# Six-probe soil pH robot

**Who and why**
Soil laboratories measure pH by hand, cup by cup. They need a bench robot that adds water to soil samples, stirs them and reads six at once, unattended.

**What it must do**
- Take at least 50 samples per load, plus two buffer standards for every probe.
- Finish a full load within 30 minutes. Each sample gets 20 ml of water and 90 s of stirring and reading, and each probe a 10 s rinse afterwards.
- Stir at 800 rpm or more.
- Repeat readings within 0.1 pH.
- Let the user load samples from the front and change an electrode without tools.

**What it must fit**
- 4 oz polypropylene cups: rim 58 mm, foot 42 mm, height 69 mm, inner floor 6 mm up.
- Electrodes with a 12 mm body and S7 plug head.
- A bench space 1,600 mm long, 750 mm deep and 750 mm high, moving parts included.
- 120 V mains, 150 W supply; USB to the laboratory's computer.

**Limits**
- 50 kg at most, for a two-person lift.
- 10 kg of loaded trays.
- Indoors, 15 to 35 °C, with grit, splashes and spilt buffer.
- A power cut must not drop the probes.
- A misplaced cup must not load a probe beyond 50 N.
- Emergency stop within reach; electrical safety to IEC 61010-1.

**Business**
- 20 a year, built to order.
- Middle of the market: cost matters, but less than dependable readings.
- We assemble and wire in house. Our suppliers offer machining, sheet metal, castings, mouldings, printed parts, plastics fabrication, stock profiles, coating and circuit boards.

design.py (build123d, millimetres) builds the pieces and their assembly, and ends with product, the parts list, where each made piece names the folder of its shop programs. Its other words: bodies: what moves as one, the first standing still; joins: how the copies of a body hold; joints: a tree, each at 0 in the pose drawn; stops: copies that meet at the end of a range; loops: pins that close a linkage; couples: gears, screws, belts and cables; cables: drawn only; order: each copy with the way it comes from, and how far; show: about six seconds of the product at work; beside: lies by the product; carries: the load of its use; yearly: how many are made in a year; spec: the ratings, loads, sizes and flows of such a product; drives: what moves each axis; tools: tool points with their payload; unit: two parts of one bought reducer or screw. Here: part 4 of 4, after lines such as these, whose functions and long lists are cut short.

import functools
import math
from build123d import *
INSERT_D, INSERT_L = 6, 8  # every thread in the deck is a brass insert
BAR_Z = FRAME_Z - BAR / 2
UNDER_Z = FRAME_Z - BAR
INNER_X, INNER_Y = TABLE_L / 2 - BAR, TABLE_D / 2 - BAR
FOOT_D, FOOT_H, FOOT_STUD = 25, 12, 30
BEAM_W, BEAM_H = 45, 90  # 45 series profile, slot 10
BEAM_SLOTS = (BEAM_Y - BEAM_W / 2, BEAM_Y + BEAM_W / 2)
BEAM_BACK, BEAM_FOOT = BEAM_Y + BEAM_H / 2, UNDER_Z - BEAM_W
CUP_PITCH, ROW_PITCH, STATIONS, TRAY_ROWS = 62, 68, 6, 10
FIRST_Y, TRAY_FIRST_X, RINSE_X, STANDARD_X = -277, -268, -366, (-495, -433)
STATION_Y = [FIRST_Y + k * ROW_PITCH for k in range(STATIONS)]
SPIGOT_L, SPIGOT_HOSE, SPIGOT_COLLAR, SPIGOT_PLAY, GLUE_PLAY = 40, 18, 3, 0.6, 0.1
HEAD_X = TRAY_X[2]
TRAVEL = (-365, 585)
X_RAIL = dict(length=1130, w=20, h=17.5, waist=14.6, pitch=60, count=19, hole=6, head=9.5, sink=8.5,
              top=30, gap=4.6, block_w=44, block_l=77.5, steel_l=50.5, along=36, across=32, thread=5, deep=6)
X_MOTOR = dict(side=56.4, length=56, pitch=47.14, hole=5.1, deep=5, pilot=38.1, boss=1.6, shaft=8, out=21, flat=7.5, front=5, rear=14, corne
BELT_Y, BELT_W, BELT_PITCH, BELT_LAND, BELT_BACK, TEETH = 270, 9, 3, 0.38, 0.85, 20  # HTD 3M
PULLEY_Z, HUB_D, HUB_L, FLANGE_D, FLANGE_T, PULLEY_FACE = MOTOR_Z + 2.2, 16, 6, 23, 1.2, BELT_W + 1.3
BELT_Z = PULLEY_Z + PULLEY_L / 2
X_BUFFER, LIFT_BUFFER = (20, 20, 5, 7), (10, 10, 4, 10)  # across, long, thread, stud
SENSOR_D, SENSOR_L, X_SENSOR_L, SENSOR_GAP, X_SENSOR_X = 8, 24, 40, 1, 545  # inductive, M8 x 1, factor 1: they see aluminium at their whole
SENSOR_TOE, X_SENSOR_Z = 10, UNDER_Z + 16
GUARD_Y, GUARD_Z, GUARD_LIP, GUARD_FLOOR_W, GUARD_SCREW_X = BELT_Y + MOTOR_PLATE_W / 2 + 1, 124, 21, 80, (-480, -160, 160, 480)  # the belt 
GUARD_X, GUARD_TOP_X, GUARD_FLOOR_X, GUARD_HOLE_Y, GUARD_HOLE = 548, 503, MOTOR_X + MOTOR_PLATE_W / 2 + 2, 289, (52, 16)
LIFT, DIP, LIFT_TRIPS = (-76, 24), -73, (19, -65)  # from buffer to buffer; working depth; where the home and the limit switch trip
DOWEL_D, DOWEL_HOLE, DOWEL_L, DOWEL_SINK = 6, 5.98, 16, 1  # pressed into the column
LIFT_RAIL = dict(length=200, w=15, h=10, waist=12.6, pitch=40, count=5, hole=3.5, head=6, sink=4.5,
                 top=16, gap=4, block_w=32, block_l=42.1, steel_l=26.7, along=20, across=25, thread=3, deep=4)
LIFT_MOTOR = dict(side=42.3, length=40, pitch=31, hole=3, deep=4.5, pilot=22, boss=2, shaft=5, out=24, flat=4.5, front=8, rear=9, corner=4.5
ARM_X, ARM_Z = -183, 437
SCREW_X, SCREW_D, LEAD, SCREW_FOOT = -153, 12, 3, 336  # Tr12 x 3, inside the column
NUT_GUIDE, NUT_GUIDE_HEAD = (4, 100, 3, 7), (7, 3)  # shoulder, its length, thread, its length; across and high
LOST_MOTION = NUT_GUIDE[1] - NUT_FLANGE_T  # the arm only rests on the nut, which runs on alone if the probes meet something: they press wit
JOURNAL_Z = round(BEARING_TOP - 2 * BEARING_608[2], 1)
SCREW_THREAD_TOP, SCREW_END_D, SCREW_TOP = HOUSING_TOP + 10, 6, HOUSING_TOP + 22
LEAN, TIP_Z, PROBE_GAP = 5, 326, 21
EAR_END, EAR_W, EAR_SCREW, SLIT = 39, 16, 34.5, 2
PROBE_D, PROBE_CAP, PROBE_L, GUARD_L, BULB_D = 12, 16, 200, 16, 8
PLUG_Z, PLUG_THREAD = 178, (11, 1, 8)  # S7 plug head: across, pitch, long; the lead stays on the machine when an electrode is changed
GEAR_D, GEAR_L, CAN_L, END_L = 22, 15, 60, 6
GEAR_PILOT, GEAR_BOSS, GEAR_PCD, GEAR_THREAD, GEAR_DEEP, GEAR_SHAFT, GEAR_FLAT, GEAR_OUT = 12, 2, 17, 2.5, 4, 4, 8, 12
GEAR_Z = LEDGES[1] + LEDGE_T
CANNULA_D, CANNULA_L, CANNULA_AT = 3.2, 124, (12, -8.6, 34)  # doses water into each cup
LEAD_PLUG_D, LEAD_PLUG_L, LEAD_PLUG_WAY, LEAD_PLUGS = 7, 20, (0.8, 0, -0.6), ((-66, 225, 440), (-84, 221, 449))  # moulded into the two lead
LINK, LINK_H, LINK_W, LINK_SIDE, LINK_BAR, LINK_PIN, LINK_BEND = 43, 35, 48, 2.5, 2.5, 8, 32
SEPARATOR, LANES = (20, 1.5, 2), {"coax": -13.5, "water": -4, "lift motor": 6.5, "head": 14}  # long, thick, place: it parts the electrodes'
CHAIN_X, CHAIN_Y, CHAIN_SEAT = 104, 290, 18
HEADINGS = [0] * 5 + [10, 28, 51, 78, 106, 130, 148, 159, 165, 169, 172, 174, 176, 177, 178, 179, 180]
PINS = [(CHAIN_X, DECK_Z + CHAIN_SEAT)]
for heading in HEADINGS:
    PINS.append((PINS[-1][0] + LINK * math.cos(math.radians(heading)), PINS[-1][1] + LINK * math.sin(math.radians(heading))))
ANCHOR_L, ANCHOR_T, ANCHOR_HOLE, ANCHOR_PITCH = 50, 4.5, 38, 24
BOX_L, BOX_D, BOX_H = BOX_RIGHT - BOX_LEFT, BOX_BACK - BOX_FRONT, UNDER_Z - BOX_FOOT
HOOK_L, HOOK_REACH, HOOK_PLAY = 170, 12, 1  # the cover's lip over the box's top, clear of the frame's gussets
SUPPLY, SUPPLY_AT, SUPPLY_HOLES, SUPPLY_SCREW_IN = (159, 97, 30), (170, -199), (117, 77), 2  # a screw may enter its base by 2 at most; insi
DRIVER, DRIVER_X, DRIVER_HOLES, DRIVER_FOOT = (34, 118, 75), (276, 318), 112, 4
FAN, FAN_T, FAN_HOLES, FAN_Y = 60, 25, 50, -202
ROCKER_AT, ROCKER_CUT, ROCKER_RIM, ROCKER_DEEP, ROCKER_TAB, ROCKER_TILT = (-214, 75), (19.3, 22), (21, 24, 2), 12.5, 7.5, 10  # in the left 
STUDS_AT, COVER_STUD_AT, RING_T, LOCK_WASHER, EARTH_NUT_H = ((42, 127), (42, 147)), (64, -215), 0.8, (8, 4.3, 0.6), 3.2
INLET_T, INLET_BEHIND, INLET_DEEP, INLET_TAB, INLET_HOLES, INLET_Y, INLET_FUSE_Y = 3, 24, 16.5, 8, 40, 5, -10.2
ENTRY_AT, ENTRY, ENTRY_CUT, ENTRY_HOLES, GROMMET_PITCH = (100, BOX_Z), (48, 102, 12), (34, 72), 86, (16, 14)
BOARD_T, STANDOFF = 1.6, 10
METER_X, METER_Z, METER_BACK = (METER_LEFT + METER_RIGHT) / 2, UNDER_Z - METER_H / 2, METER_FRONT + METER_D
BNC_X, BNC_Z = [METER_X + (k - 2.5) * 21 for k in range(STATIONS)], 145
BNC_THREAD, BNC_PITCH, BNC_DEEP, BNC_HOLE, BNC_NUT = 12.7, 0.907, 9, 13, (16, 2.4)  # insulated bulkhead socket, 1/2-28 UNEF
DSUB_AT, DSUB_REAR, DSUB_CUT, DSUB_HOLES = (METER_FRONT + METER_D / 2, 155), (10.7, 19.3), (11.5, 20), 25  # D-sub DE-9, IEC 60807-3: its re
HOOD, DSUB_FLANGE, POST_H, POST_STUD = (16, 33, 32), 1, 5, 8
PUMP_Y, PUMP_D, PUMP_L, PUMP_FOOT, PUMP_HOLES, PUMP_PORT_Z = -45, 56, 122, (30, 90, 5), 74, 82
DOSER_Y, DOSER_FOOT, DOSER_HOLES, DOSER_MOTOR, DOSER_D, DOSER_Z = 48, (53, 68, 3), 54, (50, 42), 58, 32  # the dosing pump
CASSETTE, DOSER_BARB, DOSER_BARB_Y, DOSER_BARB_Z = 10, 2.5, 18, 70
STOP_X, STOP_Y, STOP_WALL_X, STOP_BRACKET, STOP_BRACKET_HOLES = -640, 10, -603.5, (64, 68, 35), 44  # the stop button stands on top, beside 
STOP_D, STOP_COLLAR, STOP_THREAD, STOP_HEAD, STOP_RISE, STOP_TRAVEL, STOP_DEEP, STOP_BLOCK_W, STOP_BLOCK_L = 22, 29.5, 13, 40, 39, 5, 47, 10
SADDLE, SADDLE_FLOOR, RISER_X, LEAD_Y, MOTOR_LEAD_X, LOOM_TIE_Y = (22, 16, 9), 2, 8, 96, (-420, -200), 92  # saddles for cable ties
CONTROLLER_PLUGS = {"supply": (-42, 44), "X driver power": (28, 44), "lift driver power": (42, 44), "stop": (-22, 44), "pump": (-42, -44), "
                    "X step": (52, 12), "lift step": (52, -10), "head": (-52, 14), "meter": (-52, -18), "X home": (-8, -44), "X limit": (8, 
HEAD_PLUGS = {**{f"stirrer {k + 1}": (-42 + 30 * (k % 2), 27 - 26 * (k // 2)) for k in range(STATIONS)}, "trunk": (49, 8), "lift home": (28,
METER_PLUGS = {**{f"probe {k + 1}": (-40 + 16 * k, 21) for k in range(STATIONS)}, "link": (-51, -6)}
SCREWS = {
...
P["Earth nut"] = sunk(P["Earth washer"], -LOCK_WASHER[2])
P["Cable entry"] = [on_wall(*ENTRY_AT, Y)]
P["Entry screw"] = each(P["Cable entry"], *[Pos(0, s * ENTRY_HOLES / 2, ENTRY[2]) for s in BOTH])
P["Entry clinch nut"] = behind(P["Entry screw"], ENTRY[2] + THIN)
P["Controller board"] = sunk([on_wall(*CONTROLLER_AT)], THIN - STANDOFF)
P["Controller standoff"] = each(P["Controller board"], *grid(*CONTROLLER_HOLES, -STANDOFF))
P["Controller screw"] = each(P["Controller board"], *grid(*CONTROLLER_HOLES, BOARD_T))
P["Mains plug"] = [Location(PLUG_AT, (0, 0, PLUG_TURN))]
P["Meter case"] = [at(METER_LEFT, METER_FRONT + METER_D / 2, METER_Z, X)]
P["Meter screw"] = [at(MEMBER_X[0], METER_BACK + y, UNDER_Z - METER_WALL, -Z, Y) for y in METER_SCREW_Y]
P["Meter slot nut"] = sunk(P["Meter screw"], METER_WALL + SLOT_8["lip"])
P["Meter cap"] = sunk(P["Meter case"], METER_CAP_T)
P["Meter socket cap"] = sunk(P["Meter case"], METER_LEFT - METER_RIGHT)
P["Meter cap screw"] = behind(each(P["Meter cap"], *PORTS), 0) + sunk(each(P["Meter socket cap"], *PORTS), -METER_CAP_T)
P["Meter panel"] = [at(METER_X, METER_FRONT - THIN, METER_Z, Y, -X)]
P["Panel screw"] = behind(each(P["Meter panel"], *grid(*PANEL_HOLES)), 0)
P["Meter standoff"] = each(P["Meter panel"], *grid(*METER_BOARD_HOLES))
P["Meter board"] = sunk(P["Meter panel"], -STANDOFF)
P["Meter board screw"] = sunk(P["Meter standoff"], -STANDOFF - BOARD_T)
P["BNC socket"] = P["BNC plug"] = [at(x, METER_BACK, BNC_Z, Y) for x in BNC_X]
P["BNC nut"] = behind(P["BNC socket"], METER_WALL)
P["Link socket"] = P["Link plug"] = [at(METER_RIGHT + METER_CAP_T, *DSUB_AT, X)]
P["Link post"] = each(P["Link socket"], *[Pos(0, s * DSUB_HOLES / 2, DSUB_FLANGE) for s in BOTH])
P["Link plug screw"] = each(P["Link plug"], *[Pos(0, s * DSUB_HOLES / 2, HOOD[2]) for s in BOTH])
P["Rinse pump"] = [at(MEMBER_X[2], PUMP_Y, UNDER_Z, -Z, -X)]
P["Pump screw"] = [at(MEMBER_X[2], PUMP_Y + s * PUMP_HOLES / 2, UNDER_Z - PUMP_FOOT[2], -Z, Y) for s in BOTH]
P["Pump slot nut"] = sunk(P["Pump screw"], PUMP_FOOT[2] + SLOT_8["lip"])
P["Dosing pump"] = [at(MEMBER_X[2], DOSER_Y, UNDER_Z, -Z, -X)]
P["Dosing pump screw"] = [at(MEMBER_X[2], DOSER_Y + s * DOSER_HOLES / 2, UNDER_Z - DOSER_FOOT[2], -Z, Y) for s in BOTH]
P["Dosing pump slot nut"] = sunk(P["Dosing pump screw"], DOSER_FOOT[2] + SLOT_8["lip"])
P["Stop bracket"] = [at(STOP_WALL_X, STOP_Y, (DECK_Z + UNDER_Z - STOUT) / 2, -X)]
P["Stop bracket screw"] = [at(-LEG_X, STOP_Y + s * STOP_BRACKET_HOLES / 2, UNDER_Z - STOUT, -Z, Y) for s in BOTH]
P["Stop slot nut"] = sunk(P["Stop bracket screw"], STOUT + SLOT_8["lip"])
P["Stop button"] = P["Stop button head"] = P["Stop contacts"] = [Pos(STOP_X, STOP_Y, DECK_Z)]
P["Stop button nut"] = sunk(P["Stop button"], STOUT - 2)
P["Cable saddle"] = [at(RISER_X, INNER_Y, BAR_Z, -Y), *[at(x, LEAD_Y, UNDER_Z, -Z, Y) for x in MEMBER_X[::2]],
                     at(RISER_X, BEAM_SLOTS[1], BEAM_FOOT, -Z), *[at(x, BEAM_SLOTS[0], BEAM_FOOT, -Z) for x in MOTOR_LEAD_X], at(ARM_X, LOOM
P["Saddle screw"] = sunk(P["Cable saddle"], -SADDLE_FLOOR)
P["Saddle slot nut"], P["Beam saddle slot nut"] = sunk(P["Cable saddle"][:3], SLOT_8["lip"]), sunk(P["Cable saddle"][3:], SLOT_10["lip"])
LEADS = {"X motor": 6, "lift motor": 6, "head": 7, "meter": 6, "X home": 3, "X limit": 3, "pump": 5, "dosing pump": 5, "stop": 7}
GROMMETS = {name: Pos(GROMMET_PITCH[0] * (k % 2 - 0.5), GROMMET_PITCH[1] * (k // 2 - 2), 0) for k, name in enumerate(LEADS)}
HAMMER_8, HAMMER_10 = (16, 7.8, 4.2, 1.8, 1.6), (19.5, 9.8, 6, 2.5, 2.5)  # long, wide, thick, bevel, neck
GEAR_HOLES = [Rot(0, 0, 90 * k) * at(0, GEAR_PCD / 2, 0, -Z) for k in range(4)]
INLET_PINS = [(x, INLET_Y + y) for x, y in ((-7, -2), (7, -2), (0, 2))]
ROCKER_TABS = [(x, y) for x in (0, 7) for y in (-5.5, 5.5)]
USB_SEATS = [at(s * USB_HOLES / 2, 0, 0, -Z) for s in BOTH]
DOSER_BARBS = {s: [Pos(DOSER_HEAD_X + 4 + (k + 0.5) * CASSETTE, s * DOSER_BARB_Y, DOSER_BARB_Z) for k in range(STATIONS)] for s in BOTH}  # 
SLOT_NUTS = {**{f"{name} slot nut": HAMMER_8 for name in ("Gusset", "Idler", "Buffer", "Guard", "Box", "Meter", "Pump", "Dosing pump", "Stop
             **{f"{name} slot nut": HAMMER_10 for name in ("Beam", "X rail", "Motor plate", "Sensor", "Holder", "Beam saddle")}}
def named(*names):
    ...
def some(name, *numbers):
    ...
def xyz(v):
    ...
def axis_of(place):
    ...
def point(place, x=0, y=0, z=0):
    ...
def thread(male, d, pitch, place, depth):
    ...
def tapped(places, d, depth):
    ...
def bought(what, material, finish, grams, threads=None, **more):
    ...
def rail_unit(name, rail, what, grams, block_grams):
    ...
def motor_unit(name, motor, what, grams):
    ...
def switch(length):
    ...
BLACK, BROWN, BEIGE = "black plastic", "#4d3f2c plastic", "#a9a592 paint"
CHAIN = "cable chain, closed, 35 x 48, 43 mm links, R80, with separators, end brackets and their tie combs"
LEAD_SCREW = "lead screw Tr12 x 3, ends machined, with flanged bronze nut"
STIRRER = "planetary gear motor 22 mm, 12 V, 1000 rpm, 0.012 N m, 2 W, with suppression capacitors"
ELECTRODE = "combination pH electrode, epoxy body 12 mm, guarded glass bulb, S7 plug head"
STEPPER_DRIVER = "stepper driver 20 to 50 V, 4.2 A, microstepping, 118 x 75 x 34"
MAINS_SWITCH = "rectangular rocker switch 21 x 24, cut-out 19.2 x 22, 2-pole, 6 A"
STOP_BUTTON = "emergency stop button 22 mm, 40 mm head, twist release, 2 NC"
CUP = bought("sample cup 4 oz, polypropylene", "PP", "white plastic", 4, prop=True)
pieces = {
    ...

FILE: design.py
    **{name: bought(f"hammer nut with spring leaf for profile {'30, slot 8' if size == HAMMER_8 else '45, slot 10'}, M5, steel", "mild steel", "zinc steel",
                    3.6 if size == HAMMER_8 else 8.6, tapped([Pos(0, 0, size[4])], 5, size[2] + size[4])) for name, size in SLOT_NUTS.items()},
    **{name: {"bought": what} for name, what in {
        "Foot nut": "ISO4032 M8", "Foot washer": "ISO7089 M8", "Guide washer": "ISO7089 M5", "Trough washer": "ISO7089 M5", "Holder washer": "ISO7089 M5", "Supply washer": "ISO7089 M3",
        "Switch nut": "ISO4035 M8x1", "Screw lock nut": "ISO4035 M8", "Buffer lock nut": "ISO4032 M4", "Earth nut": "ISO4032 M4",
        "Column dowel": f"ISO2338 {DOWEL_D}x{DOWEL_L}", "Earth stud": "STUD M4x12", "Clamp insert": "INSERT M3x4", "Deck insert": f"INSERT M5x{INSERT_L}",
        "Shelf clinch nut": "CLINCH M5", "Cover clinch nut": "CLINCH M4", "Entry clinch nut": "CLINCH M4", "Box clinch nut": "CLINCH M3",
        "Head standoff": "STANDOFF M3x10", "Controller standoff": "STANDOFF M3x10", "Meter standoff": "STANDOFF M3x10",
        "Idler bearing inner ring": "BEARING 695", "Idler bearing outer ring": "BEARING 695", "Screw bearing inner ring": "BEARING 608", "Screw bearing outer ring": "BEARING 608"}.items()},
    "Foot": bought("levelling foot, steel base 25, M8 x 30", "mild steel", "zinc steel", 35, [thread(True, 8, 1.25, Pos(0, 0, FOOT_STUD), FOOT_STUD)]),
    "Sample cup": CUP, "Standard cup": CUP,
    **rail_unit("X rail", X_RAIL, "profile rail and carriage 20, standard, 1130 long, 17.8 kN", 2490, 300),
    **rail_unit("Lift rail", LIFT_RAIL, "profile rail and carriage miniature 15, standard, 200 long, 4.61 kN", 212, 59),
    **motor_unit("X motor", X_MOTOR, "NEMA stepper motor 23, 56 x 56, D shaft 8, 1.2 N m", (106, 585, 9)),
    **motor_unit("Lift motor", LIFT_MOTOR, "NEMA stepper motor 17, 42 x 40, D shaft 5, 0.42 N m", (53, 223, 4)),
    "Drive pulley": bought("timing pulley HTD 3M, 20 teeth, 9 mm belt, bore 8", "aluminium 6061", "aluminium", 10, tapped([at(*(way * HUB_D / 2 + Z * HUB_Z), way) for way in (X, Y)], 3, 4)),
    "Idler pulley": bought("timing idler pulley HTD 3M, 20 teeth, 9 mm belt, bored 13", "aluminium 6061", "aluminium", 5),
    "Idler shim": bought("shim ring 5 x 7.5 x 1", "stainless steel 304", "stainless steel", 0.2),
    "X belt": bought("timing belt HTD 3M, 9 wide, polyurethane with steel cords, 2140 long", "rubber", "black rubber", 45, flexible=True),
    "X buffer": bought("rubber buffer 20 x 20, stud M5", "rubber", "black rubber", 14, [thread(True, 5, 0.8, Pos(), X_BUFFER[3])]),
    "Lift buffer": bought("rubber buffer 10 x 10, stud M4", "rubber", "black rubber", 3, [thread(True, 4, 0.7, Pos(), LIFT_BUFFER[3])]),
    "X home switch": switch(X_SENSOR_L), "X limit switch": switch(X_SENSOR_L), "Lift home switch": switch(SENSOR_L), "Lift limit switch": switch(SENSOR_L),
    "Lead screw": bought(LEAD_SCREW, "stainless steel 304", "stainless steel", 115, [thread(True, 8, 1.25, Pos(0, 0, SCREW_THREAD_TOP - JOURNAL_Z), 9)]),
    "Lift nut": bought(LEAD_SCREW, "phosphor bronze", "bronze", 60),
    "Nut guide": bought("shoulder screw 4 x 100, M3, stainless", "stainless steel 303", "stainless steel", 11, [thread(True, NUT_GUIDE[2], 0.5, Pos(), NUT_GUIDE[3])]),
    "Shaft coupling": bought("clamping beam coupling 19 x 25, bores 5 and 6", "aluminium 7075", "aluminium", 16, tapped(sunk(COUPLING_SCREWS, 3), 2.5, 6)),
    "Electrode": bought(ELECTRODE, "PC", BLACK, 38, [thread(True, *PLUG_THREAD[:2], Pos(0, 0, PLUG_Z + PLUG_THREAD[2]), PLUG_THREAD[2])]), "Electrode bulb": bought(ELECTRODE, "glass", "#b9bf9a plastic", 1),
    "Electrode plug": bought("S7 screw cap on a low-noise coaxial lead for cable chains", "PP", BLACK, 7, [thread(False, *PLUG_THREAD[:2], Pos(0, 0, PLUG_THREAD[2] + 2), PLUG_THREAD[2] + 2)]),
    "Stirrer motor": bought(STIRRER, "mild steel", "#d5d5d3 paint", 105, tapped(GEAR_HOLES, GEAR_THREAD, GEAR_DEEP)), "Stirrer motor end": bought(STIRRER, "PA6", BLACK, 3),
    "Stirrer motor shaft": bought(STIRRER, "stainless steel 303", "ground steel", 3),
    "Thumb screw": bought("knurled thumb screw M3 x 16, head 9", "stainless steel 303", "blackened steel", 3, [thread(True, 3, 0.5, Pos(), EAR_W)]),
    "Chain link": bought(CHAIN, "PA6-GF30", "#2b2b2b plastic", 25), "Chain anchor": bought(CHAIN, "PA6-GF30", "#2b2b2b plastic", 22), "Chain end": bought(CHAIN, "PA6-GF30", "#2b2b2b plastic", 22),
    "Power supply": bought("enclosed power supply 24 V 150 W, 6.5 A, 159 x 97 x 30", "aluminium", "aluminium", 480, tapped(behind(grid(*SUPPLY_HOLES), 0), 3, SUPPLY_SCREW_IN)),
    "Stepper driver": bought(STEPPER_DRIVER, "aluminium", "black paint", 260), "Driver terminals": bought(STEPPER_DRIVER, "PA6", "green plastic", 18),
    "Fan": bought("axial fan 60 x 60 x 25, 24 V 2 W", "PBT-GF30", BLACK, 60),
    "Mains inlet": bought("IEC appliance inlet C14, 10 A, with fuse, screwed, 4.8 mm tabs", "PA6", BLACK, 18),
    "Mains switch": bought(MAINS_SWITCH, "PA6", BLACK, 4.9), "Mains rocker": bought(MAINS_SWITCH, "PA6", "red plastic", 1.6),
    "Cord connector": bought("mains cord connector C13", "PVC", BLACK, 30), "Mains plug": bought("NEMA mains plug 5-15P", "PVC", BLACK, 35),
    "USB socket": bought("panel USB B socket with lead", "PVC", BLACK, 15, tapped(USB_SEATS, 3, 8)),
    "Earth ring terminal": bought("ring terminal M4", "copper", "tin", 1), "Frame ring terminal": bought("ring terminal M5", "copper", "tin", 1),
    "Earth washer": bought("toothed lock washer M4, DIN 6798", "spring steel", "zinc steel", 0.2),
    "Cable saddle": bought("cable tie saddle 22 x 16, for M5", "PA6", BLACK, 2),
    "Cable entry": bought("split cable entry plate, 9 grommets with strain relief", "PA6", BLACK, 45),
    "BNC socket": bought("BNC bulkhead socket, insulated, PTFE", "brass", "chrome", 9, [thread(True, BNC_THREAD, BNC_PITCH, Pos(), BNC_DEEP)]),
    "BNC nut": bought("panel nut 1/2-28, 16 across flats", "brass", "chrome", 2, [thread(False, BNC_THREAD, BNC_PITCH, Pos(0, 0, BNC_NUT[1]), BNC_NUT[1])]), "BNC plug": bought("BNC plug, crimped", "brass", "chrome", 10),
    "Link socket": bought("D-sub socket, 9 pole", "mild steel", "zinc steel", 6),
    "Link post": bought("D-sub jack post M3", "brass", "chrome", 1, [thread(True, 3, 0.5, Pos(), POST_STUD), *tapped([Pos(0, 0, POST_H)], 3, POST_H - 0.4)]),
    "Link plug": bought("D-sub plug, 9 pole, with hood", "ABS", BLACK, 22),
    "Rinse pump": bought("diaphragm pump 24 V 15 W, 1.5 l/min, 2 bar, 8 mm barbs, with suppression capacitors", "PP", BLACK, 420),
    "Dosing pump": bought("peristaltic pump, six channels of 0.2 ml a turn, 60 ml/min each, stepper motor with built-in driver, 24 V 15 W", "PA6", BLACK, 550),
    "Cannula": bought("PTFE tube 3.2 x 1.6", "PTFE", "#e4e2cf plastic", 1.6),
    "Cannula stop": bought("silicone tube 5 x 2.8, cut 8 long", "silicone", "#e4e2cf plastic", 0.12),
    "Stop button": bought(STOP_BUTTON, "PA6", BLACK, 14, [thread(True, STOP_D, 1.5, Pos(0, 0, -0.5), STOP_THREAD - 0.5)]), "Stop button head": bought(STOP_BUTTON, "PA6", "red plastic", 14),
    "Stop button nut": bought(STOP_BUTTON, "PA6", "grey plastic", 4, [thread(False, STOP_D, 1.5, Pos(0, 0, -2), 6)]), "Stop contacts": bought(STOP_BUTTON, "PA6", "grey plastic", 28),
}

LINKS = len(HEADINGS)
bodies = {
    "frame": named("Deck"),
    "carriage": named("Carriage plate", "X rail block", "Carriage screw", "Belt pad", "Belt jaw", "Belt clamp screw", "Column", "Column screw", "Column dowel", "Lift rail", "Lift rail screw", "Bearing housing",
                      "Housing screw", "Screw bearing outer ring", "Bearing retainer", "Retainer screw", "Top plate", "Top plate screw", "Lift motor", "Lift motor stator", "Lift motor screw",
                      "Stop block", "Stop block screw", "Lift buffer", "Buffer lock nut", "Lift home switch", "Lift limit switch", "Chain shelf", "Shelf screw", "Shelf clinch nut", "Chain end",
                      "Board backing", "Backing screw", "Head standoff", "Head board", "Head board screw", "Chain end screw", "Shield", "Shield screw", "Column cover", "Column cover screw") + some("Switch nut", 3, 4),
    "arm": named("Slide", "Lift rail block", "Slide screw", "Nut carrier", "Carrier screw", "Nut guide", "Arm", "Arm screw", "Arm cap", "Arm cap screw",
                 "Probe holder", "Holder washer", "Holder screw", "Holder slot nut", "Electrode", "Electrode bulb", "Electrode plug", "Thumb screw", "Clamp insert", "Stirrer motor", "Stirrer motor end", "Stirrer motor screw",
                 "Cannula", "Cannula stop") + some("Cable saddle", 7) + some("Saddle screw", 7) + some("Beam saddle slot nut", 4),
    "lift nut": named("Lift nut"),
    "drive pulley": named("X motor shaft", "Drive pulley", "Pulley set screw"),
    "idler": named("Idler pulley", "Idler bearing outer ring"),
    "lead screw": named("Lead screw", "Screw bearing inner ring", "Screw collar", "Screw lock nut", "Shaft coupling", "Coupling screw", "Lift motor shaft"),
    **{f"stirrer {k}": [f"{name}-{k}" for name in ("Stirrer motor shaft", "Stirrer sleeve", "Stirrer rod", "Paddle")] + some("Sleeve screw", 2 * k - 1, 2 * k) for k in range(1, STATIONS + 1)},
    **{f"link {k}": some("Chain link", k) for k in range(1, LINKS + 1)},
    "stop head": named("Stop button head"),
    "rocker": named("Mains rocker"),
}


def joint(name, kind, on, moves, place, axis, span=None, **more):
    return {"name": name, "type": kind, "on": on, "moves": moves, "at": xyz(place.position), "axis": xyz(axis), **({"range": list(span)} if span else {}), **more}


def bends(headings):
    return [b - a for a, b in zip([0, *headings], headings)]


joints = [
    joint("travel", "slide", "frame", "carriage", P["X rail block"][0], X, TRAVEL),
    joint("lift", "slide", "carriage", "arm", P["Lift rail block"][0], Z, LIFT),
    joint("lost motion", "slide", "arm", "lift nut", P["Lift nut"][0], Z, (-LOST_MOTION, 0), after={"lift": LIFT_TRIPS[0]}, holds_by=["Lift nut-1", "Lead screw-1"]),
    joint("drive pulley", "hinge", "frame", "drive pulley", P["Drive pulley"][0], Z),
    joint("idler", "hinge", "frame", "idler", P["Idler pulley"][0], Z),
    joint("lead screw", "hinge", "carriage", "lead screw", P["Lead screw"][0], Z),
    *[joint(f"stirrer {k + 1}", "hinge", "arm", f"stirrer {k + 1}", p, axis_of(p)) for k, p in enumerate(P["Stirrer motor"])],
    *[joint(f"link {k + 1}", "hinge", f"link {k}" if k else "frame", f"link {k + 1}", p, -Y, (-bend - min(k, 1), LINK_BEND - bend), limp=True) for k, (p, bend) in enumerate(zip(P["Chain link"], bends(HEADINGS)))],
    joint("stop button", "slide", "frame", "stop head", P["Stop button"][0], -Z, (0, STOP_TRAVEL)),
    joint("mains switch", "hinge", "frame", "rocker", P["Mains rocker"][0] * ROCKER_PIVOT, P["Mains switch"][0].y_axis.direction, (0, 2 * ROCKER_TILT)),
]


# ---------------------------------------------------------------- cables
def cable(d, finish, *stops):
    """A cable through stops of (body, point), where it turns a round corner, or (body, point, direction)."""
    return {"d": d, "finish": finish, "through": [[body, xyz(p), xyz(way)] for body, p, way in smooth(stops, 4 * d)]}


def smooth(stops, radius):
    stops, out = [(s[0], Vector(s[1]), Vector(s[2]).normalized() if len(s) > 2 else None) for s in stops], []
    for k, (body, p, way) in enumerate(stops):
        if way is not None or k in (0, len(stops) - 1):
            out.append((body, p, way if way is not None else (stops[1][1] - p if k == 0 else p - stops[k - 1][1]).normalized()))
            continue
        a, b = p - stops[k - 1][1], stops[k + 1][1] - p
        room = [v.length * (0.48 if stops[j][2] is None and 0 < j < len(stops) - 1 else 0.95) for v, j in ((a, k - 1), (b, k + 1))]
        cut = min(max(radius * math.tan(math.radians(a.get_angle(b)) / 2), radius / 2), *room)
        out += [(body, p - a.normalized() * cut, a.normalized()), (body, p + b.normalized() * cut, b.normalized())]
    return out


def strand(path, k, pitch):
    """The k-th of six leads that are wrapped together along the path."""
    side, out = X, []
    for body, p, way in path:
        side = (side - way * side.dot(way)).normalized()
        turn = math.radians(60 * k)
        out.append((body, p + (side * math.cos(turn) + way.cross(side) * math.sin(turn)) * pitch, way))
    return out


def on(body, *points):
    return [(body, p) for p in points]


def through_chain(name):
    """From the column's end of the chain, link by link, down through the deck, behind the belt, through its guard and forward under the beam."""
    lane = LANES[name]
    x, y, low = RISER_X + 1.1 * lane, INNER_Y - SADDLE[2] - 5, BEAM_FOOT - SADDLE[2] - 5
    links = [(f"link {k + 1}", point(p, LINK / 2, lane), -p.x_axis.direction) for k, p in enumerate(P["Chain link"])][::-1]
    return [*links, ("frame", (CHAIN_X - ANCHOR_L, CHAIN_Y + lane, PINS[0][1]), -X), ("frame", (x, y, PINS[0][1])), ("frame", (x, y, BAR_Z), -Z), ("frame", (x, GUARD_HOLE_Y, BELT_Z + 12), -Z),
            ("frame", (x, GUARD_HOLE_Y, GUARD_Z), -Z), ("frame", (x, GUARD_HOLE_Y - 28, GUARD_Z - 28), -Y), ("frame", (x, BEAM_SLOTS[1], low), -Y), ("frame", (x, BEAM_SLOTS[1] - SADDLE[1], low), -Y)]


def plug(board_name, plugs, name, lift):
    return point(P[board_name][0], *plugs[name], BOARD_T + lift)


def into_box(name, *inside):
    """Through its grommet in the control box's rear wall, and on inside."""
    hole = P["Cable entry"][0] * GROMMETS[name]
    return on("frame", point(hole, z=ENTRY[2] + 40), point(hole, z=-58), *inside)


def to_controller(name):
    return [plug("Controller board", CONTROLLER_PLUGS, name, 55), plug("Controller board", CONTROLLER_PLUGS, name, 5)]


def to_driver(k, end):
    return [point(P["Stepper driver"][k], -6, end, DRIVER[2] + lift) for lift in (48, 10)]


def supply_terminal(k, drop=0):
    return point(P["Power supply"][0], SUPPLY[0] / 2 - 8.5, 9.5 * (k - 3), SUPPLY[2] - 14 + drop)


def inlet_tab(k, back=0):
    return point(P["Mains inlet"][0], *INLET_PINS[k], -INLET_BEHIND - INLET_TAB - back)


def switch_tab(k, back=0):
    return point(P["Mains switch"][0], *ROCKER_TABS[k], -ROCKER_DEEP - ROCKER_TAB - back)


def station(k, u, w, v=0):
    return point(P["Probe holder"][k], u, v, w)


def in_connector(k):
    way = Vector(LEAD_PLUG_WAY)
    return [("carriage", Vector(LEAD_PLUGS[k]) + way * along, -way) for along in (LEAD_PLUG_L, 0)]


def doser_barb(side, k, out=0):
    return point(P["Dosing pump"][0] * DOSER_BARBS[side][k], z=out)

def over_column(name):
    """From the arm's saddle round the lift motor and down into the chain. The bow on top pays out as the arm sinks; it is drawn at rest"""
    y, aside = CHAIN_Y + LANES[name], lambda angle: Vector(LANES["coax"] - LANES[name], 0).rotate(Axis.Z, -angle) * 1.1
    return [("arm", Vector(ARM_X + 5, LOOM_TIE_Y, ARM_Z + BEAM_H / 2 + SADDLE[2] + 5) + aside(0), Y), ("carriage", Vector(-185, 182, 556) + aside(0), (0, 1, 0.45)),
            ("carriage", Vector(-176, 240, 568) + aside(38), (0.8, 1, 0.2)), ("carriage", Vector(-143, 263, 604) + aside(55), (0.25, 0.2, 1)), ("carriage", Vector(-124, 271, 627) + aside(68), (1, 0.4, 0)),
            ("carriage", (-106, y, 600), -Z), ("carriage", (-106, y, END_Z))]


COAX, RUBBER, PALE, GREY, HOSE = 3, "black rubber", "#d8d8dc plastic", "#77777c plastic", "clear"
MAINS = ("brown plastic", "blue plastic")
END_Z, MOTOR_TOP, LOOM_X, LOOM_Z = PINS[-1][1], GEAR_Z + GEAR_L + CAN_L + END_L, -160, 511
COAX_PATH = smooth([*over_column("coax"), *through_chain("coax"), ("frame", (METER_X + 30, -40, BNC_Z - 6), (-0.5, -1, 0))], 22)
WATER_PATH = smooth([*over_column("water"), *through_chain("water"), ("frame", (70, 100, 100), (1, -0.3, -0.2)), ("frame", (165, DOSER_Y + DOSER_BARB_Y, 90), X)], 22)
BOTTLE_PATH = smooth(on("frame", (215, -5, 70), (190, -60, 30), (250, -150, 6), (330, -195, 6)), 30)
LIFT_LEAD = point(P["Lift motor"][0], 0, -LIFT_MOTOR["side"] / 2, 5 - LIFT_MOTOR["length"])
X_LEAD = point(P["X motor"][0], 0, -X_MOTOR["side"] / 2, 8 - X_MOTOR["length"])
HOME_TAIL, LIMIT_TAIL = (point(P[name][0], z=SENSOR_L) for name in ("Lift home switch", "Lift limit switch"))
PUMP_IN, PUMP_OUT = (point(P["Rinse pump"][0], PUMP_D / 2 + 16, s * 13, UNDER_Z - PUMP_PORT_Z) for s in BOTH)
DRAIN_END, FEED_END = (point(P[name][0], z=SPIGOT_L) for name in ("Drain spigot", "Feed spigot"))
LEAD_Z = UNDER_Z - SADDLE[2] - 1.5
INLET_EARTH, FRAME_EARTH, COVER_RING, SUPPLY_EARTH, COVER_EARTH, FRAME_RING = ([point(p, 17 + out, 0, 2) for out in (0, 15)] for p in P["Earth ring terminal"] + P["Frame ring terminal"])

# Supply rails
#   mains 100 to 240 V, fuse T 3.15 A: cord, inlet, two-pole switch, power supply; earth to the box's stud, and a lead each from the box to the supply, the cover and the frame
#   24 V, 6.5 A, power supply, always on, fuse 0.5 A: fan (0.1 A), four proximity switches, 5 V converter, the head board's logic
#   24 V, through the stop button's first contact and then the main relay, whose coil hangs on this rail through the second contact: it stays off after a stop until the start relay
#     has charged it through 4.7 ohm (5 A). Fuses: X driver 3.15 A (2.8 A a phase), lift driver 2 A (1.7 A a phase), both pumps 2 A (0.7 and 0.6 A), head cable 2 A
#   12 V, 2 x 2 A, converters on the head board: three stirrers each (0.2 A running, 0.5 A at their peak), each behind a resettable fuse of 0.5 A
#   5 V, 0.5 A, converter on the controller: microcontroller, meter cable, the electrodes' buffers and converters on the meter board, whose screws tie the meter's case to 0 V
# Loads and inputs
#   X motor: X driver, "X motor" cable. Lift motor: lift driver, "lift motor" cable in the chain. Stirrers: switches on the head board, two wires each, which hang free of the arm
#   electrodes: a plug each, six coaxial leads in the chain, BNC sockets, meter board. Lift switches: head board, head cable. X switches, stop button (four cores), fan: a lead each to the controller
#   rinse pump: its switch on the controller, a hose to the nozzles. Dosing pump: supply and step line from the controller, six tubes through the chain to the cannulas
# A lead of several cores is drawn as one; the plugs on the boards, the ties at saddles and chain ends, and the clips on the hoses are left out
cables = [
    *[cable(COAX, RUBBER, ("arm", station(k, PROBE_GAP, PROBE_L), (0, 0.3, 1)), ("arm", station(k, PROBE_GAP - 8, PROBE_L + 8, 12), (-0.8, 1, 0)),
            *([("arm", (LOOM_X + 3 * (k % 2), y, LOOM_Z + 3 * (k // 2)), Y) for y in sorted({STATION_Y[k] + 46, STATION_Y[-2] + 46})] if k < STATIONS - 1 else [("arm", (-162, 68, 518), (-1, -0.1, -0.7))]), *strand(COAX_PATH, k, COAX),
            *on("frame", point(P["BNC plug"][k], z=70), point(P["BNC plug"][k], z=36))) for k in range(STATIONS)],
    *[cable(1.2, PALE, *on("frame", point(P["BNC socket"][k], z=-12), point(P["BNC socket"][k], z=-20), plug("Meter board", METER_PLUGS, f"probe {STATIONS - k}", 12),
                           plug("Meter board", METER_PLUGS, f"probe {STATIONS - k}", 0))) for k in range(STATIONS)],
    cable(3, GREY, *on("frame", point(P["Link socket"][0], z=-10), point(P["Link socket"][0], z=-30), plug("Meter board", METER_PLUGS, "link", 22), plug("Meter board", METER_PLUGS, "link", 5))),
    *[cable(1.3, PALE, *on("arm", station(k, 0, MOTOR_TOP, 5 * s), station(k, 0, MOTOR_TOP + 33 + s, 5 * s), (-146 - 1.4 * k, STATION_Y[k] + 26, 533 + s)),
            *(on("arm", (-146 - 1.4 * k, 58, 526 + s)) if k < STATIONS - 1 else []), *on("carriage", (-128, 88, 528 + 4 * k + s), (-96, 90, 528 + 4 * k + s)),
            *on("carriage", *[plug("Head board", HEAD_PLUGS, f"stirrer {k + 1}", lift) + Y * 1.25 * s for lift in (19, 5)])) for k in range(STATIONS) for s in BOTH],
    cable(3, GREY, ("carriage", LIMIT_TAIL, X), ("carriage", (-45, 222, 364), (1, 0, 0.15)), ("carriage", (-10, 225, 394), Z), *in_connector(0),
          ("carriage", (-88, 210, 478), (-0.2, -0.4, 1)), ("carriage", plug("Head board", HEAD_PLUGS, "lift limit", 5), -X)),
    cable(3, GREY, ("carriage", HOME_TAIL, X), ("carriage", (-90, 198, 480), (0, -0.6, 1)), ("carriage", plug("Head board", HEAD_PLUGS, "lift home", 5), -X)),
    cable(2.4, "#9b9ba0 plastic", ("carriage", point(P["Stop block screw"][0], z=4), X), ("carriage", (-68, 222, 338), (0.7, 0, 1)), ("carriage", (-40, 221, 395), Z), *in_connector(1),
          ("carriage", (-97, 214, 492), (0, -0.2, 1)), ("carriage", plug("Head board", HEAD_PLUGS, "trunk", 5) - Z * 7, -X)),  # bonds the column to the head cable's screen; its ring terminal is left out
    *[cable(LEAD_PLUG_D, "white plastic", *in_connector(k)) for k in range(len(LEAD_PLUGS))],
    cable(LEADS["lift motor"], RUBBER, *on("carriage", LIFT_LEAD, LIFT_LEAD + Y * 34, (-118, CHAIN_Y + LANES["lift motor"], 565), (-108, CHAIN_Y + LANES["lift motor"], END_Z)), *through_chain("lift motor"), *into_box("lift motor", (230, -228, 100), *to_driver(1, -32))),
    cable(LEADS["head"], RUBBER, *on("carriage", plug("Head board", HEAD_PLUGS, "trunk", 5), plug("Head board", HEAD_PLUGS, "trunk", 42), (-116, 262, 592), (-108, CHAIN_Y + LANES["head"], 560), (-104, CHAIN_Y + LANES["head"], END_Z)),
          *through_chain("head"), *into_box("head", *to_controller("head"))),
    cable(LEADS["X motor"], RUBBER, *on("frame", X_LEAD, X_LEAD - Y * 50, *[(x, BEAM_SLOTS[0], BEAM_FOOT - SADDLE[2] - 3) for x in (MOTOR_LEAD_X[0] - 50, MOTOR_LEAD_X[1] + 50)], (20, 30, 130)), *into_box("X motor", (200, -215, 85), *to_driver(0, -32))),
    *[cable(3, GREY, *on("frame", point(P[f"{name} switch"][0], z=X_SENSOR_L), (s * X_SENSOR_X, LEAD_Y, X_SENSOR_Z), (s * (X_SENSOR_X - 40), LEAD_Y + 2, LEAD_Z), (100 + s * 110, LEAD_Y + 2, LEAD_Z)), *into_box(name, *to_controller(name)))
      for s, name in zip(BOTH, ("X home", "X limit"))],
    cable(LEADS["stop"], RUBBER, *on("frame", point(P["Stop button"][0], z=-STOP_DEEP), point(P["Stop button"][0], z=-STOP_DEEP - 25), (-520, STOP_Y, LEAD_Z - 12), (-450, LEAD_Y - 3, LEAD_Z - 2), (-120, LEAD_Y - 3, LEAD_Z - 2), (30, -10, 140)),
          *into_box("stop", (150, -168, 135), plug("Controller board", CONTROLLER_PLUGS, "stop", 22), to_controller("stop")[1])),
    cable(LEADS["pump"], RUBBER, *on("frame", point(P["Rinse pump"][0], PUMP_D / 2 - 4, 0, 25), (260, PUMP_Y, 163), (160, -30, 150)), *into_box("pump", *to_controller("pump"))),
    cable(LEADS["dosing pump"], RUBBER, *on("frame", *[point(P["Dosing pump"][0], 20, -DOSER_MOTOR[1] / 2 - out, DOSER_Z) for out in (0, 24)], (240, -5, 135), (160, -12, 115)),
          *into_box("dosing pump", *to_controller("dosing pump"))),
    cable(LEADS["meter"], GREY, *on("frame", point(P["Link plug"][0], z=HOOD[2] + 14), (-3, DSUB_AT[0], DSUB_AT[1]), (-6, -170, 120), (-6, -30, 115)), *into_box("meter", *to_controller("meter"))),
    *[cable(2.6, colour, *on("frame", inlet_tab(k), inlet_tab(k, 24), switch_tab(k, 24 + 5 * k), switch_tab(k))) for k, colour in enumerate(MAINS)],
    *[cable(2.6, colour, *on("frame", switch_tab(k + 2), switch_tab(k + 2, 40 + 5 * k), supply_terminal(k, 32), supply_terminal(k))) for k, colour in enumerate(MAINS)],
    cable(2.6, "green plastic", *on("frame", inlet_tab(2), inlet_tab(2, 16), (74, -150, 104), *INLET_EARTH[::-1])),
    cable(2.6, "green plastic", *on("frame", *SUPPLY_EARTH, (74, -170, 128), supply_terminal(2, 32), supply_terminal(2))),
    cable(2.6, "green plastic", *on("frame", *FRAME_EARTH, (76, -140, 172), *FRAME_RING[::-1])),
    cable(2.6, "green plastic", *on("frame", *COVER_EARTH, (70, -240, 135), (150, -240, 75), (140, COVER_STUD_AT[1], 60), COVER_RING[0])),  # long enough to lay the cover down
    *[cable(2.6, colour, *on("frame", supply_terminal(k), supply_terminal(k, 34), plug("Controller board", CONTROLLER_PLUGS, "supply", 22) + Vector(s * 2.5, 0, -24),
                             plug("Controller board", CONTROLLER_PLUGS, "supply", 22) + X * s * 2.5, to_controller("supply")[1] + X * s * 2.5)) for s, k, colour in ((-1, 5, "red plastic"), (1, 3, BLACK))],
    *[cable(4, "red plastic", *on("frame", plug("Controller board", CONTROLLER_PLUGS, name, 5), plug("Controller board", CONTROLLER_PLUGS, name, 24), plug("Controller board", CONTROLLER_PLUGS, name, 28) - Z * 34,
                                  (235, -215 + 8 * k, 112), *to_driver(k, -16))) for k, name in enumerate(("X driver power", "lift driver power"))],
    *[cable(3.5, GREY, *on("frame", to_controller(name)[1], plug("Controller board", CONTROLLER_PLUGS, name, DRIVER[2] + 38), *to_driver(k, 22))) for k, name in enumerate(("X step", "lift step"))],
    *[cable(1.5, colour, *on("frame", point(P["Fan"][0], 24 + s, -24, FAN_T), point(P["Fan"][0], 24 + s, -24, FAN_T + 25), *[p + X * 1.25 * s for p in to_controller("fan")]))
      for s, colour in zip(BOTH, ("red plastic", BLACK))],
    cable(4, GREY, *on("frame", point(P["USB socket"][0], z=26), point(P["USB socket"][0], z=48),
                       *[plug("Controller board", CONTROLLER_PLUGS, "USB", lift) - X * back for lift, back in ((60, 130), (40, 62), (7, 36), (7, 0))])),
    cable(8, RUBBER, *on("frame", point(P["Cord connector"][0], 0, INLET_Y, INLET_T + 48), (42, 10, 84), (330, 5, 58), (440, 20, 62), (462, 70, 25), (400, 110, 4), (300, 150, 4), point(P["Mains plug"][0], -95), point(P["Mains plug"][0], -32))),
    cable(12, HOSE, *on("frame", PUMP_OUT, PUMP_OUT - X * 85, (170, 25, 168), (-40, 30, 166), (FEED_END.X + 120, FEED_END.Y, 150), FEED_END - Z * 55, FEED_END)),
    # Each cannula and its line are one tube, from a channel of the dosing pump; six more come to the pump from the water bottle
    *[cable(CANNULA_D, PALE, *on("arm", point(P["Cannula"][k], z=CANNULA_L), point(P["Cannula"][k], z=CANNULA_L + 60), (ARM_X + 5, STATION_Y[k] - 22, 540),
                                 (ARM_X - 2 - CANNULA_D * (k % 3), STATION_Y[k] - 8, 497 - CANNULA_D * (1 - k // 3))), *strand(WATER_PATH, k, CANNULA_D),
            *on("frame", doser_barb(1, k, 26 + k), doser_barb(1, k))) for k in range(STATIONS)],
    *[cable(CANNULA_D, HOSE, *on("frame", doser_barb(-1, k), doser_barb(-1, k, 30 - k)), *strand(BOTTLE_PATH, k, CANNULA_D)) for k in range(STATIONS)],
    cable(12, HOSE, *on("frame", PUMP_IN, PUMP_IN - X * 55, (235, -100, 25), (300, -170, 6), (375, -110, 8), (320, -30, 30), (262, -95, 18), (325, -140, 16), (372, -60, 5))),  # from the rinse water's bottle
    cable(20, HOSE, *on("frame", DRAIN_END, DRAIN_END - Z * 105, (-390, 235, 70), (-400, 340, 10))),  # to the waste
]


# ---------------------------------------------------------------- order of assembly
def put(what, way=None, travel=60):
    what = named(what) if isinstance(what, str) else what
    return [{"put": what, **({"from": xyz(way), "travel": travel} if way is not None else {})}]


def fit(name, *numbers, travel=None, back=False):
    """Copies that go in along their own axes, those that point the same way in one step."""
    steps = {}
    for k in numbers or range(1, len(P[name]) + 1):
        steps.setdefault(tuple(xyz(axis_of(P[name][k - 1]) * (-1 if back else 1))), []).append(f"{name}-{k}")
    return [step for way, what in steps.items() for step in put(what, way, travel or SCREWS.get(name, (0, 0, 12))[2] + 12)]


def drop_in(name, *numbers):
    """Hammer nuts drop into their slots and turn a quarter."""
    return [{**put([f"{name}-{k + 1}"], axis_of(p), 14)[0], "turn": {"at": xyz(p.position), "axis": xyz(axis_of(p)), "angle": 90}} for k, p in enumerate(P[name]) if not numbers or k + 1 in numbers]


def group(name, way, travel, *steps):
    return [{"group": name, "steps": sum(steps, [])}, *put([f"@{name}"], way, travel)]


def earth(*numbers):
    return sum((fit(name, *numbers) for name in ("Earth ring terminal", "Earth washer", "Earth nut")), [])


def station_steps(k):
    up, one = axis_of(P["Probe holder"][k - 1]), lambda *names: [f"{name}-{k}" for name in names]
    return group(f"station {k}", X, 70, put(one("Probe holder")), fit("Clamp insert", k),
                 group(f"cannula {k}", up, 125, put(one("Cannula")), fit("Cannula stop", 2 * k)), fit("Cannula stop", 2 * k - 1, travel=40, back=True),
                 group(f"stirrer drive {k}", up, 90, put(one("Stirrer motor", "Stirrer motor end", "Stirrer motor shaft")), put(one("Stirrer sleeve"), -up, 20), fit("Sleeve screw", 2 * k)),
                 fit("Stirrer motor screw", 2 * k - 1, 2 * k, travel=45),
                 group(f"stirrer {k}", -up, 25, put(one("Stirrer rod")), put(one("Paddle"), -up, 15)), fit("Sleeve screw", 2 * k - 1, travel=16), fit("Thumb screw", k)) + fit("Holder washer", 2 * k - 1, 2 * k) + fit("Holder screw", 2 * k - 1, 2 * k)


order = sum([
    put(some("Long rail", 1)), put(some("Leg", 1), -X), put(some("Leg", 2), X), put("End rail", Y), put(some("Leg", 3, 4), Y), put(some("Long rail", 2), Z),
    *[group(f"foot {k}", -Z, 30, put(some("Foot", k)), put(some("Foot nut", k), Z, 30), put(some("Foot washer", k), Z, 30)) for k in range(1, 5)],
    drop_in("Gusset slot nut", *range(1, 17)),
    *[put(some("Gusset", k), P["Gusset"][k - 1].x_axis.direction + P["Gusset"][k - 1].y_axis.direction, 30) for k in range(1, 9)],
    fit("Gusset screw", *range(1, 17), travel=50),
    group("X axis", -Z, 250, put("X beam"), drop_in("X rail slot nut"), put("X rail", Y), fit("X rail screw"), put(some("X rail block", 2), -X, 580), put(some("X rail block", 1), -X, 480),
          put("Carriage plate", Y), fit("Carriage screw"), drop_in("Motor plate slot nut"),
          group("X drive", -Z, 60, put("Motor plate"), put(named("X motor", "X motor stator", "X motor shaft"), -Z, 30), fit("X motor screw", travel=70), put("Drive pulley", Z, 30), fit("Pulley set screw", travel=35)),
          fit("Motor plate screw"), drop_in("Beam slot nut")),
    put("Cross member", Z), fit("Beam screw"), drop_in("Gusset slot nut", *range(17, 23)), put(some("Gusset", 9, 10, 11), Z, 40), fit("Gusset screw", *range(17, 23), travel=50),
    drop_in("Buffer slot nut"), fit("X buffer"), drop_in("Idler slot nut"),
    group("idler", Z, 90, put("Idler pulley"), put(some("Idler bearing inner ring", 1) + some("Idler bearing outer ring", 1), -Z, 10), put("Idler spacer", Z, 25),
          put(some("Idler bearing inner ring", 2) + some("Idler bearing outer ring", 2), Z, 10), fit("Idler shim"), put("Idler block", Z, 15), fit("Idler axle screw")),
    fit("Idler block screw"), group("jack", Z, 40, put("Jack block"), fit("Jack screw")), fit("Jack block screw"),
    put("Belt pad", -Z, 40), [{"put": named("X belt"), "in_place": "wound"}], [{"put": named("Belt jaw"), "path": [[0, 5, 0], [0, 0, -45]]}],
    fit("Belt clamp screw", travel=40),
    drop_in("Sensor slot nut"), put("Sensor bracket", Z, 20), fit("Sensor bracket screw"), fit("X home switch", travel=50), fit("X limit switch", travel=50), fit("Switch nut", 1, 2, travel=40),
    drop_in("Stop slot nut"), put("Stop bracket", -X, 40), fit("Stop bracket screw"), put(named("Stop button", "Stop button head"), Z), fit("Stop button nut", back=True), fit("Stop contacts", back=True),
    drop_in("Pump slot nut"), put("Rinse pump", -Z, 20), fit("Pump screw"), drop_in("Dosing pump slot nut"), put("Dosing pump", -Z, 20), fit("Dosing pump screw"),
    drop_in("Saddle slot nut"), drop_in("Beam saddle slot nut", 1, 2, 3), fit("Cable saddle", *range(1, 7)), fit("Saddle screw", *range(1, 7)),
    drop_in("Box slot nut"),
    group("control box", -Z, 20, put("Control box"), fit("Box clinch nut"), fit("Entry clinch nut"), fit("Cover clinch nut", 5, 6), fit("Controller standoff", back=True), fit("Earth stud", 1, 2, back=True),
          put("Mains inlet", Y, 40), fit("Inlet screw"), put(named("Mains switch", "Mains rocker"), -X, 25), fit("USB socket"), fit("USB screw"), earth(1, 2), earth(4, 5), fit("Cable entry"), fit("Entry screw"),
          fit("Fan"), fit("Fan screw"), fit("Controller board"), fit("Controller screw"),
          *[put([f"Stepper driver-{k}", f"Driver terminals-{k}"], -Y, 160) for k in (1, 2)], fit("Driver screw"), put("Power supply", -Y, 120), fit("Supply washer"), fit("Supply screw")),
    fit("Frame ring terminal"), fit("Box screw"),

    [{"group": "box cover", "steps": put("Box cover") + fit("Cover clinch nut", 1, 2, 3, 4) + fit("Earth stud", 3, back=True) + earth(3)},
     {"put": ["@box cover"], "path": [[0, -HOOK_REACH - 2, 0], [0, 0, -10], [0, -BOX_D, 0]]}], put("Vent grille", X, 20), fit("Cover screw"),
    drop_in("Meter slot nut"),
    group("meter", -Z, 20, put("Meter case"), fit("BNC socket"), fit("BNC nut", travel=15), put("Meter cap", -X, 20), put("Meter socket cap", X, 20), fit("Meter cap screw"), fit("Link socket"), fit("Link post"),
          group("meter panel", -Y, 30, put("Meter panel"), fit("Meter standoff", back=True), fit("Meter board"), fit("Meter board screw")), fit("Panel screw"), fit("Link plug"), fit("Link plug screw")),
    fit("Meter screw"), fit("BNC plug"),
    group("deck", Z, 130, put("Deck"), fit("Deck insert"), put("Long strip", -Z, 10), put("End strip", -Z, 10), put("Member strip", -Z, 10), put("Kerb", Z, 10)),
    fit("Deck screw"), drop_in("Guard slot nut"), put("Belt guard", Y, 110), fit("Guard screw"),
    put("Guide bar", Z, 20), fit("Guide washer"), fit("Guide screw"), put("Locator", Z, 20), fit("Locator screw"),
    group("trough", Z, 50, put("Trough base"), fit("Drain spigot"), fit("Feed spigot"), put("Trough", Z, 20), put("Rinse nozzle", Z, 30)), fit("Trough washer"), fit("Trough screw"), put("Rinse cup", Z, 40),
    group("column", -Y, 40, put("Column"), fit("Column dowel"), put("Lift rail", -Y, 20), fit("Lift rail screw"), put(some("Lift rail block", 1), Z, 150), put(some("Lift rail block", 2), Z, 110),
          group("lower stop", -X, 60, put("Stop block"), group("lower buffer", Z, 20, put(some("Lift buffer", 2)), put("Buffer lock nut", -Z, 15))), fit("Stop block screw"),
          group("lift screw", -X, 70, put(named("Lead screw", "Lift nut")), put("Nut carrier", Z, 100), fit("Nut guide", travel=115),
                group("screw bearing", Z, 50, put("Bearing housing"), *[put(some("Screw bearing inner ring", k) + some("Screw bearing outer ring", k), Z, 25) for k in (1, 2)],
                      put("Bearing retainer", Z, 10), fit("Retainer screw"), fit("Lift buffer", 1)),
                put("Screw collar", Z, 30), put("Screw lock nut", Z, 25), put("Shaft coupling", Z, 20), fit("Coupling screw", 1)),
          fit("Housing screw"),
          group("lift motor", Z, 30, put("Top plate"), put(named("Lift motor", "Lift motor stator", "Lift motor shaft"), Z, 35), fit("Lift motor screw")), fit("Top plate screw", travel=60), fit("Coupling screw", 2, travel=45),
          put("Slide", -Y, 20), fit("Slide screw"), fit("Carrier screw"), put("Shield", X, 20), fit("Shield screw"),
          fit("Lift home switch"), fit("Lift limit switch"), fit("Switch nut", 3, 4),
          group("shelf", Y, 20, put("Chain shelf"), fit("Shelf clinch nut")), fit("Shelf screw"),
          group("backing", X, 20, put("Board backing"), fit("Head standoff", back=True)), fit("Backing screw"), fit("Head board"), fit("Head board screw")),
    fit("Column screw"),
    put("Arm", -Y, 20), fit("Arm screw"), put("Column cover", -X, 20), fit("Column cover screw"), put("Arm cap", -Y, 20), fit("Arm cap screw"), drop_in("Holder slot nut"),
    drop_in("Beam saddle slot nut", 4), fit("Cable saddle", 7), fit("Saddle screw", 7),
    *[station_steps(k) for k in range(STATIONS, 0, -1)],
    put("Chain anchor", Z, 20), [{"put": [copy], "in_place": "opened"} for copy in named("Chain link", "Chain end")], fit("Chain screw", travel=45), fit("Chain end screw", travel=45),
    group("tray", -Y, 430, put("Tray top"), put(named("Tray side", "Tray back", "Tray end"), -Z, 20), put("Tray base", -Z, 20), fit("Tray screw"), put("Sample cup", Z, 30)),
    put("Standards rack", Z, 40), put("Standard cup", Z, 30),
    *[put([f"Electrode-{k + 1}", f"Electrode bulb-{k + 1}"], axis_of(p), 160) for k, p in enumerate(P["Electrode"])], fit("Electrode plug"),
    fit("Cord connector", travel=25), put("Mains plug", Z, 20),
], [])

joins = [
    *[[copy, sheet, "press"] for sheet, names in {"Control box-1": named("Box clinch nut", "Entry clinch nut", "Controller standoff") + some("Earth stud", 1, 2) + some("Cover clinch nut", 5, 6),
                                                  "Box cover-1": some("Cover clinch nut", 1, 2, 3, 4) + some("Earth stud", 3), "Chain shelf-1": named("Shelf clinch nut"), "Board backing-1": named("Head standoff"),
                                                  "Meter panel-1": named("Meter standoff"), "Deck-1": named("Deck insert"), "Column-1": named("Column dowel"),
                                                  "Idler pulley-1": named("Idler bearing outer ring"), "Mains inlet-1": named("Cord connector")}.items() for copy in names],
    *[[f"{a}-{k}", f"{b}-{k}", how] for a, b, how in (("Clamp insert", "Probe holder", "press"), ("Paddle", "Stirrer rod", "press"),
                                                      ("Electrode", "Probe holder", "clamp"), ("BNC plug", "BNC socket", "press")) for k in range(1, STATIONS + 1)],
    *[[copy, f"Cannula-{k // 2 + 1}", "press"] for k, copy in enumerate(named("Cannula stop"))],
    ["Shaft coupling-1", "Lead screw-1", "clamp"], ["Shaft coupling-1", "Lift motor shaft-1", "clamp"],
    *[[copy, "Trough base-1", "glue"] for copy in named("Trough", "Drain spigot", "Feed spigot")], *[[copy, "Trough-1", "glue"] for copy in named("Rinse nozzle")],
    *[[copy, "Deck-1", "glue"] for copy in named("Long strip", "End strip", "Member strip", "Kerb")], ["Mains switch-1", "Control box-1", "snap"],
    ["Tray base-1", "Deck-1", "rests"], ["Standards rack-1", "Deck-1", "rests"], *[[copy, "Trough-1", "rests"] for copy in named("Rinse cup")],
    *[[copy, "Tray base-1", "rests"] for copy in named("Sample cup")], *[[copy, "Standards rack-1", "rests"] for copy in named("Standard cup")],
]


def chain_at(travel):
    """The chain's bend rolls on by half the travel; two of its hinges take up the rest."""
    def heading(k):
        k = min(max(k - travel / (2 * LINK), 0), LINKS - 1)
        low = min(int(k), LINKS - 2)
        return HEADINGS[low] + (HEADINGS[low + 1] - HEADINGS[low]) * (k - low)
    now = bends([heading(k) for k in range(LINKS)])
    return {f"link {k + 1}": round(b - a, 2) for k, (a, b) in enumerate(zip(bends(HEADINGS), now)) if k not in (8, 14)}


def run(start, end, seconds):
    steps = math.ceil(abs(end - start) / 45)
    return [{"move": {"travel": (x := round(start + (end - start) * k / steps, 1)), **chain_at(x)}, "seconds": round(seconds / steps, 2), "steady": True} for k in range(1, steps + 1)]


def dip(turns):
    return [{"move": {"lift": DIP}, "seconds": 0.5}, {"move": {f"stirrer {k + 1}": 360 * turns for k in range(STATIONS)}, "seconds": 0.5, "steady": True}, {"move": {"lift": 0}, "seconds": 0.5}]


product = {
    "name": "Six-probe soil pH robot",
    "yearly": 20,
    "pieces": pieces,
    "bodies": bodies,
    "joins": joins,
    "joints": joints,
    "stops": [{"joint": "travel", "at": TRAVEL[0], "between": ["Carriage plate-1", "X buffer-1"]}, {"joint": "travel", "at": TRAVEL[1], "between": ["Carriage plate-1", "X buffer-2"]},
              {"joint": "lift", "at": LIFT[0], "between": ["Nut carrier-1", "Lift buffer-2"]}, {"joint": "lift", "at": LIFT[1], "between": ["Nut carrier-1", "Lift buffer-1"]},
              {"joint": "lost motion", "at": 0, "between": ["Lift nut-1", "Nut carrier-1"]}, {"joint": "lost motion", "at": -LOST_MOTION, "between": ["Lift nut-1", "Nut guide-1"]}],
    "loops": [{"between": [f"link {LINKS}", "carriage"], "at": xyz(P["Chain end"][0].position), "axis": [0, 1, 0]}],
    "couples": [{"follows": "drive pulley", "drive": "travel", "ratio": 360 / (TEETH * BELT_PITCH), "between": ["Drive pulley-1", "Belt jaw-1"], "belt": "X belt-1"},
                {"follows": "idler", "drive": "drive pulley", "between": ["Idler pulley-1", "Drive pulley-1"], "belt": "X belt-1"},
                {"follows": "lead screw", "drive": "lift", "ratio": -360 / LEAD, "between": ["Lead screw-1", "Lift nut-1"], "unit": True}],
    "drives": [{"joint": "travel", "by": ["X motor-1", "X motor shaft-1"], "rated": 60, "peak": 100, "speed": 200},
               {"joint": "lift", "by": ["Lift motor-1", "Lift motor shaft-1"], "rated": 85, "peak": 200, "speed": 35},
               *[{"joint": f"stirrer {k}", "by": [f"Stirrer motor-{k}", f"Stirrer motor shaft-{k}"], "rated": 0.01, "peak": 0.03, "speed": 6000} for k in range(1, STATIONS + 1)]],
    "tools": [{"on": "Electrode-1", "at": xyz(station(0, PROBE_GAP, GUARD_L)), "payload_kg": 0.25}],
    "cables": cables,
    "order": order,
    "show": [*dip(3), *run(0, RINSE_X - HEAD_X, 0.9), *dip(6), *run(RINSE_X - HEAD_X, 5 * CUP_PITCH, 1.8), *dip(9)],
    "carries": [{"on": ["Tray base-1"], "newtons": 100}],
    "beside": ["Mains plug-1"],
    "spec": {"grams": 40000, "volts": 120, "watts": 150, "mates": [["Motor plate-1", "NEMA 23"], ["Top plate-1", "NEMA 17"]]},
}
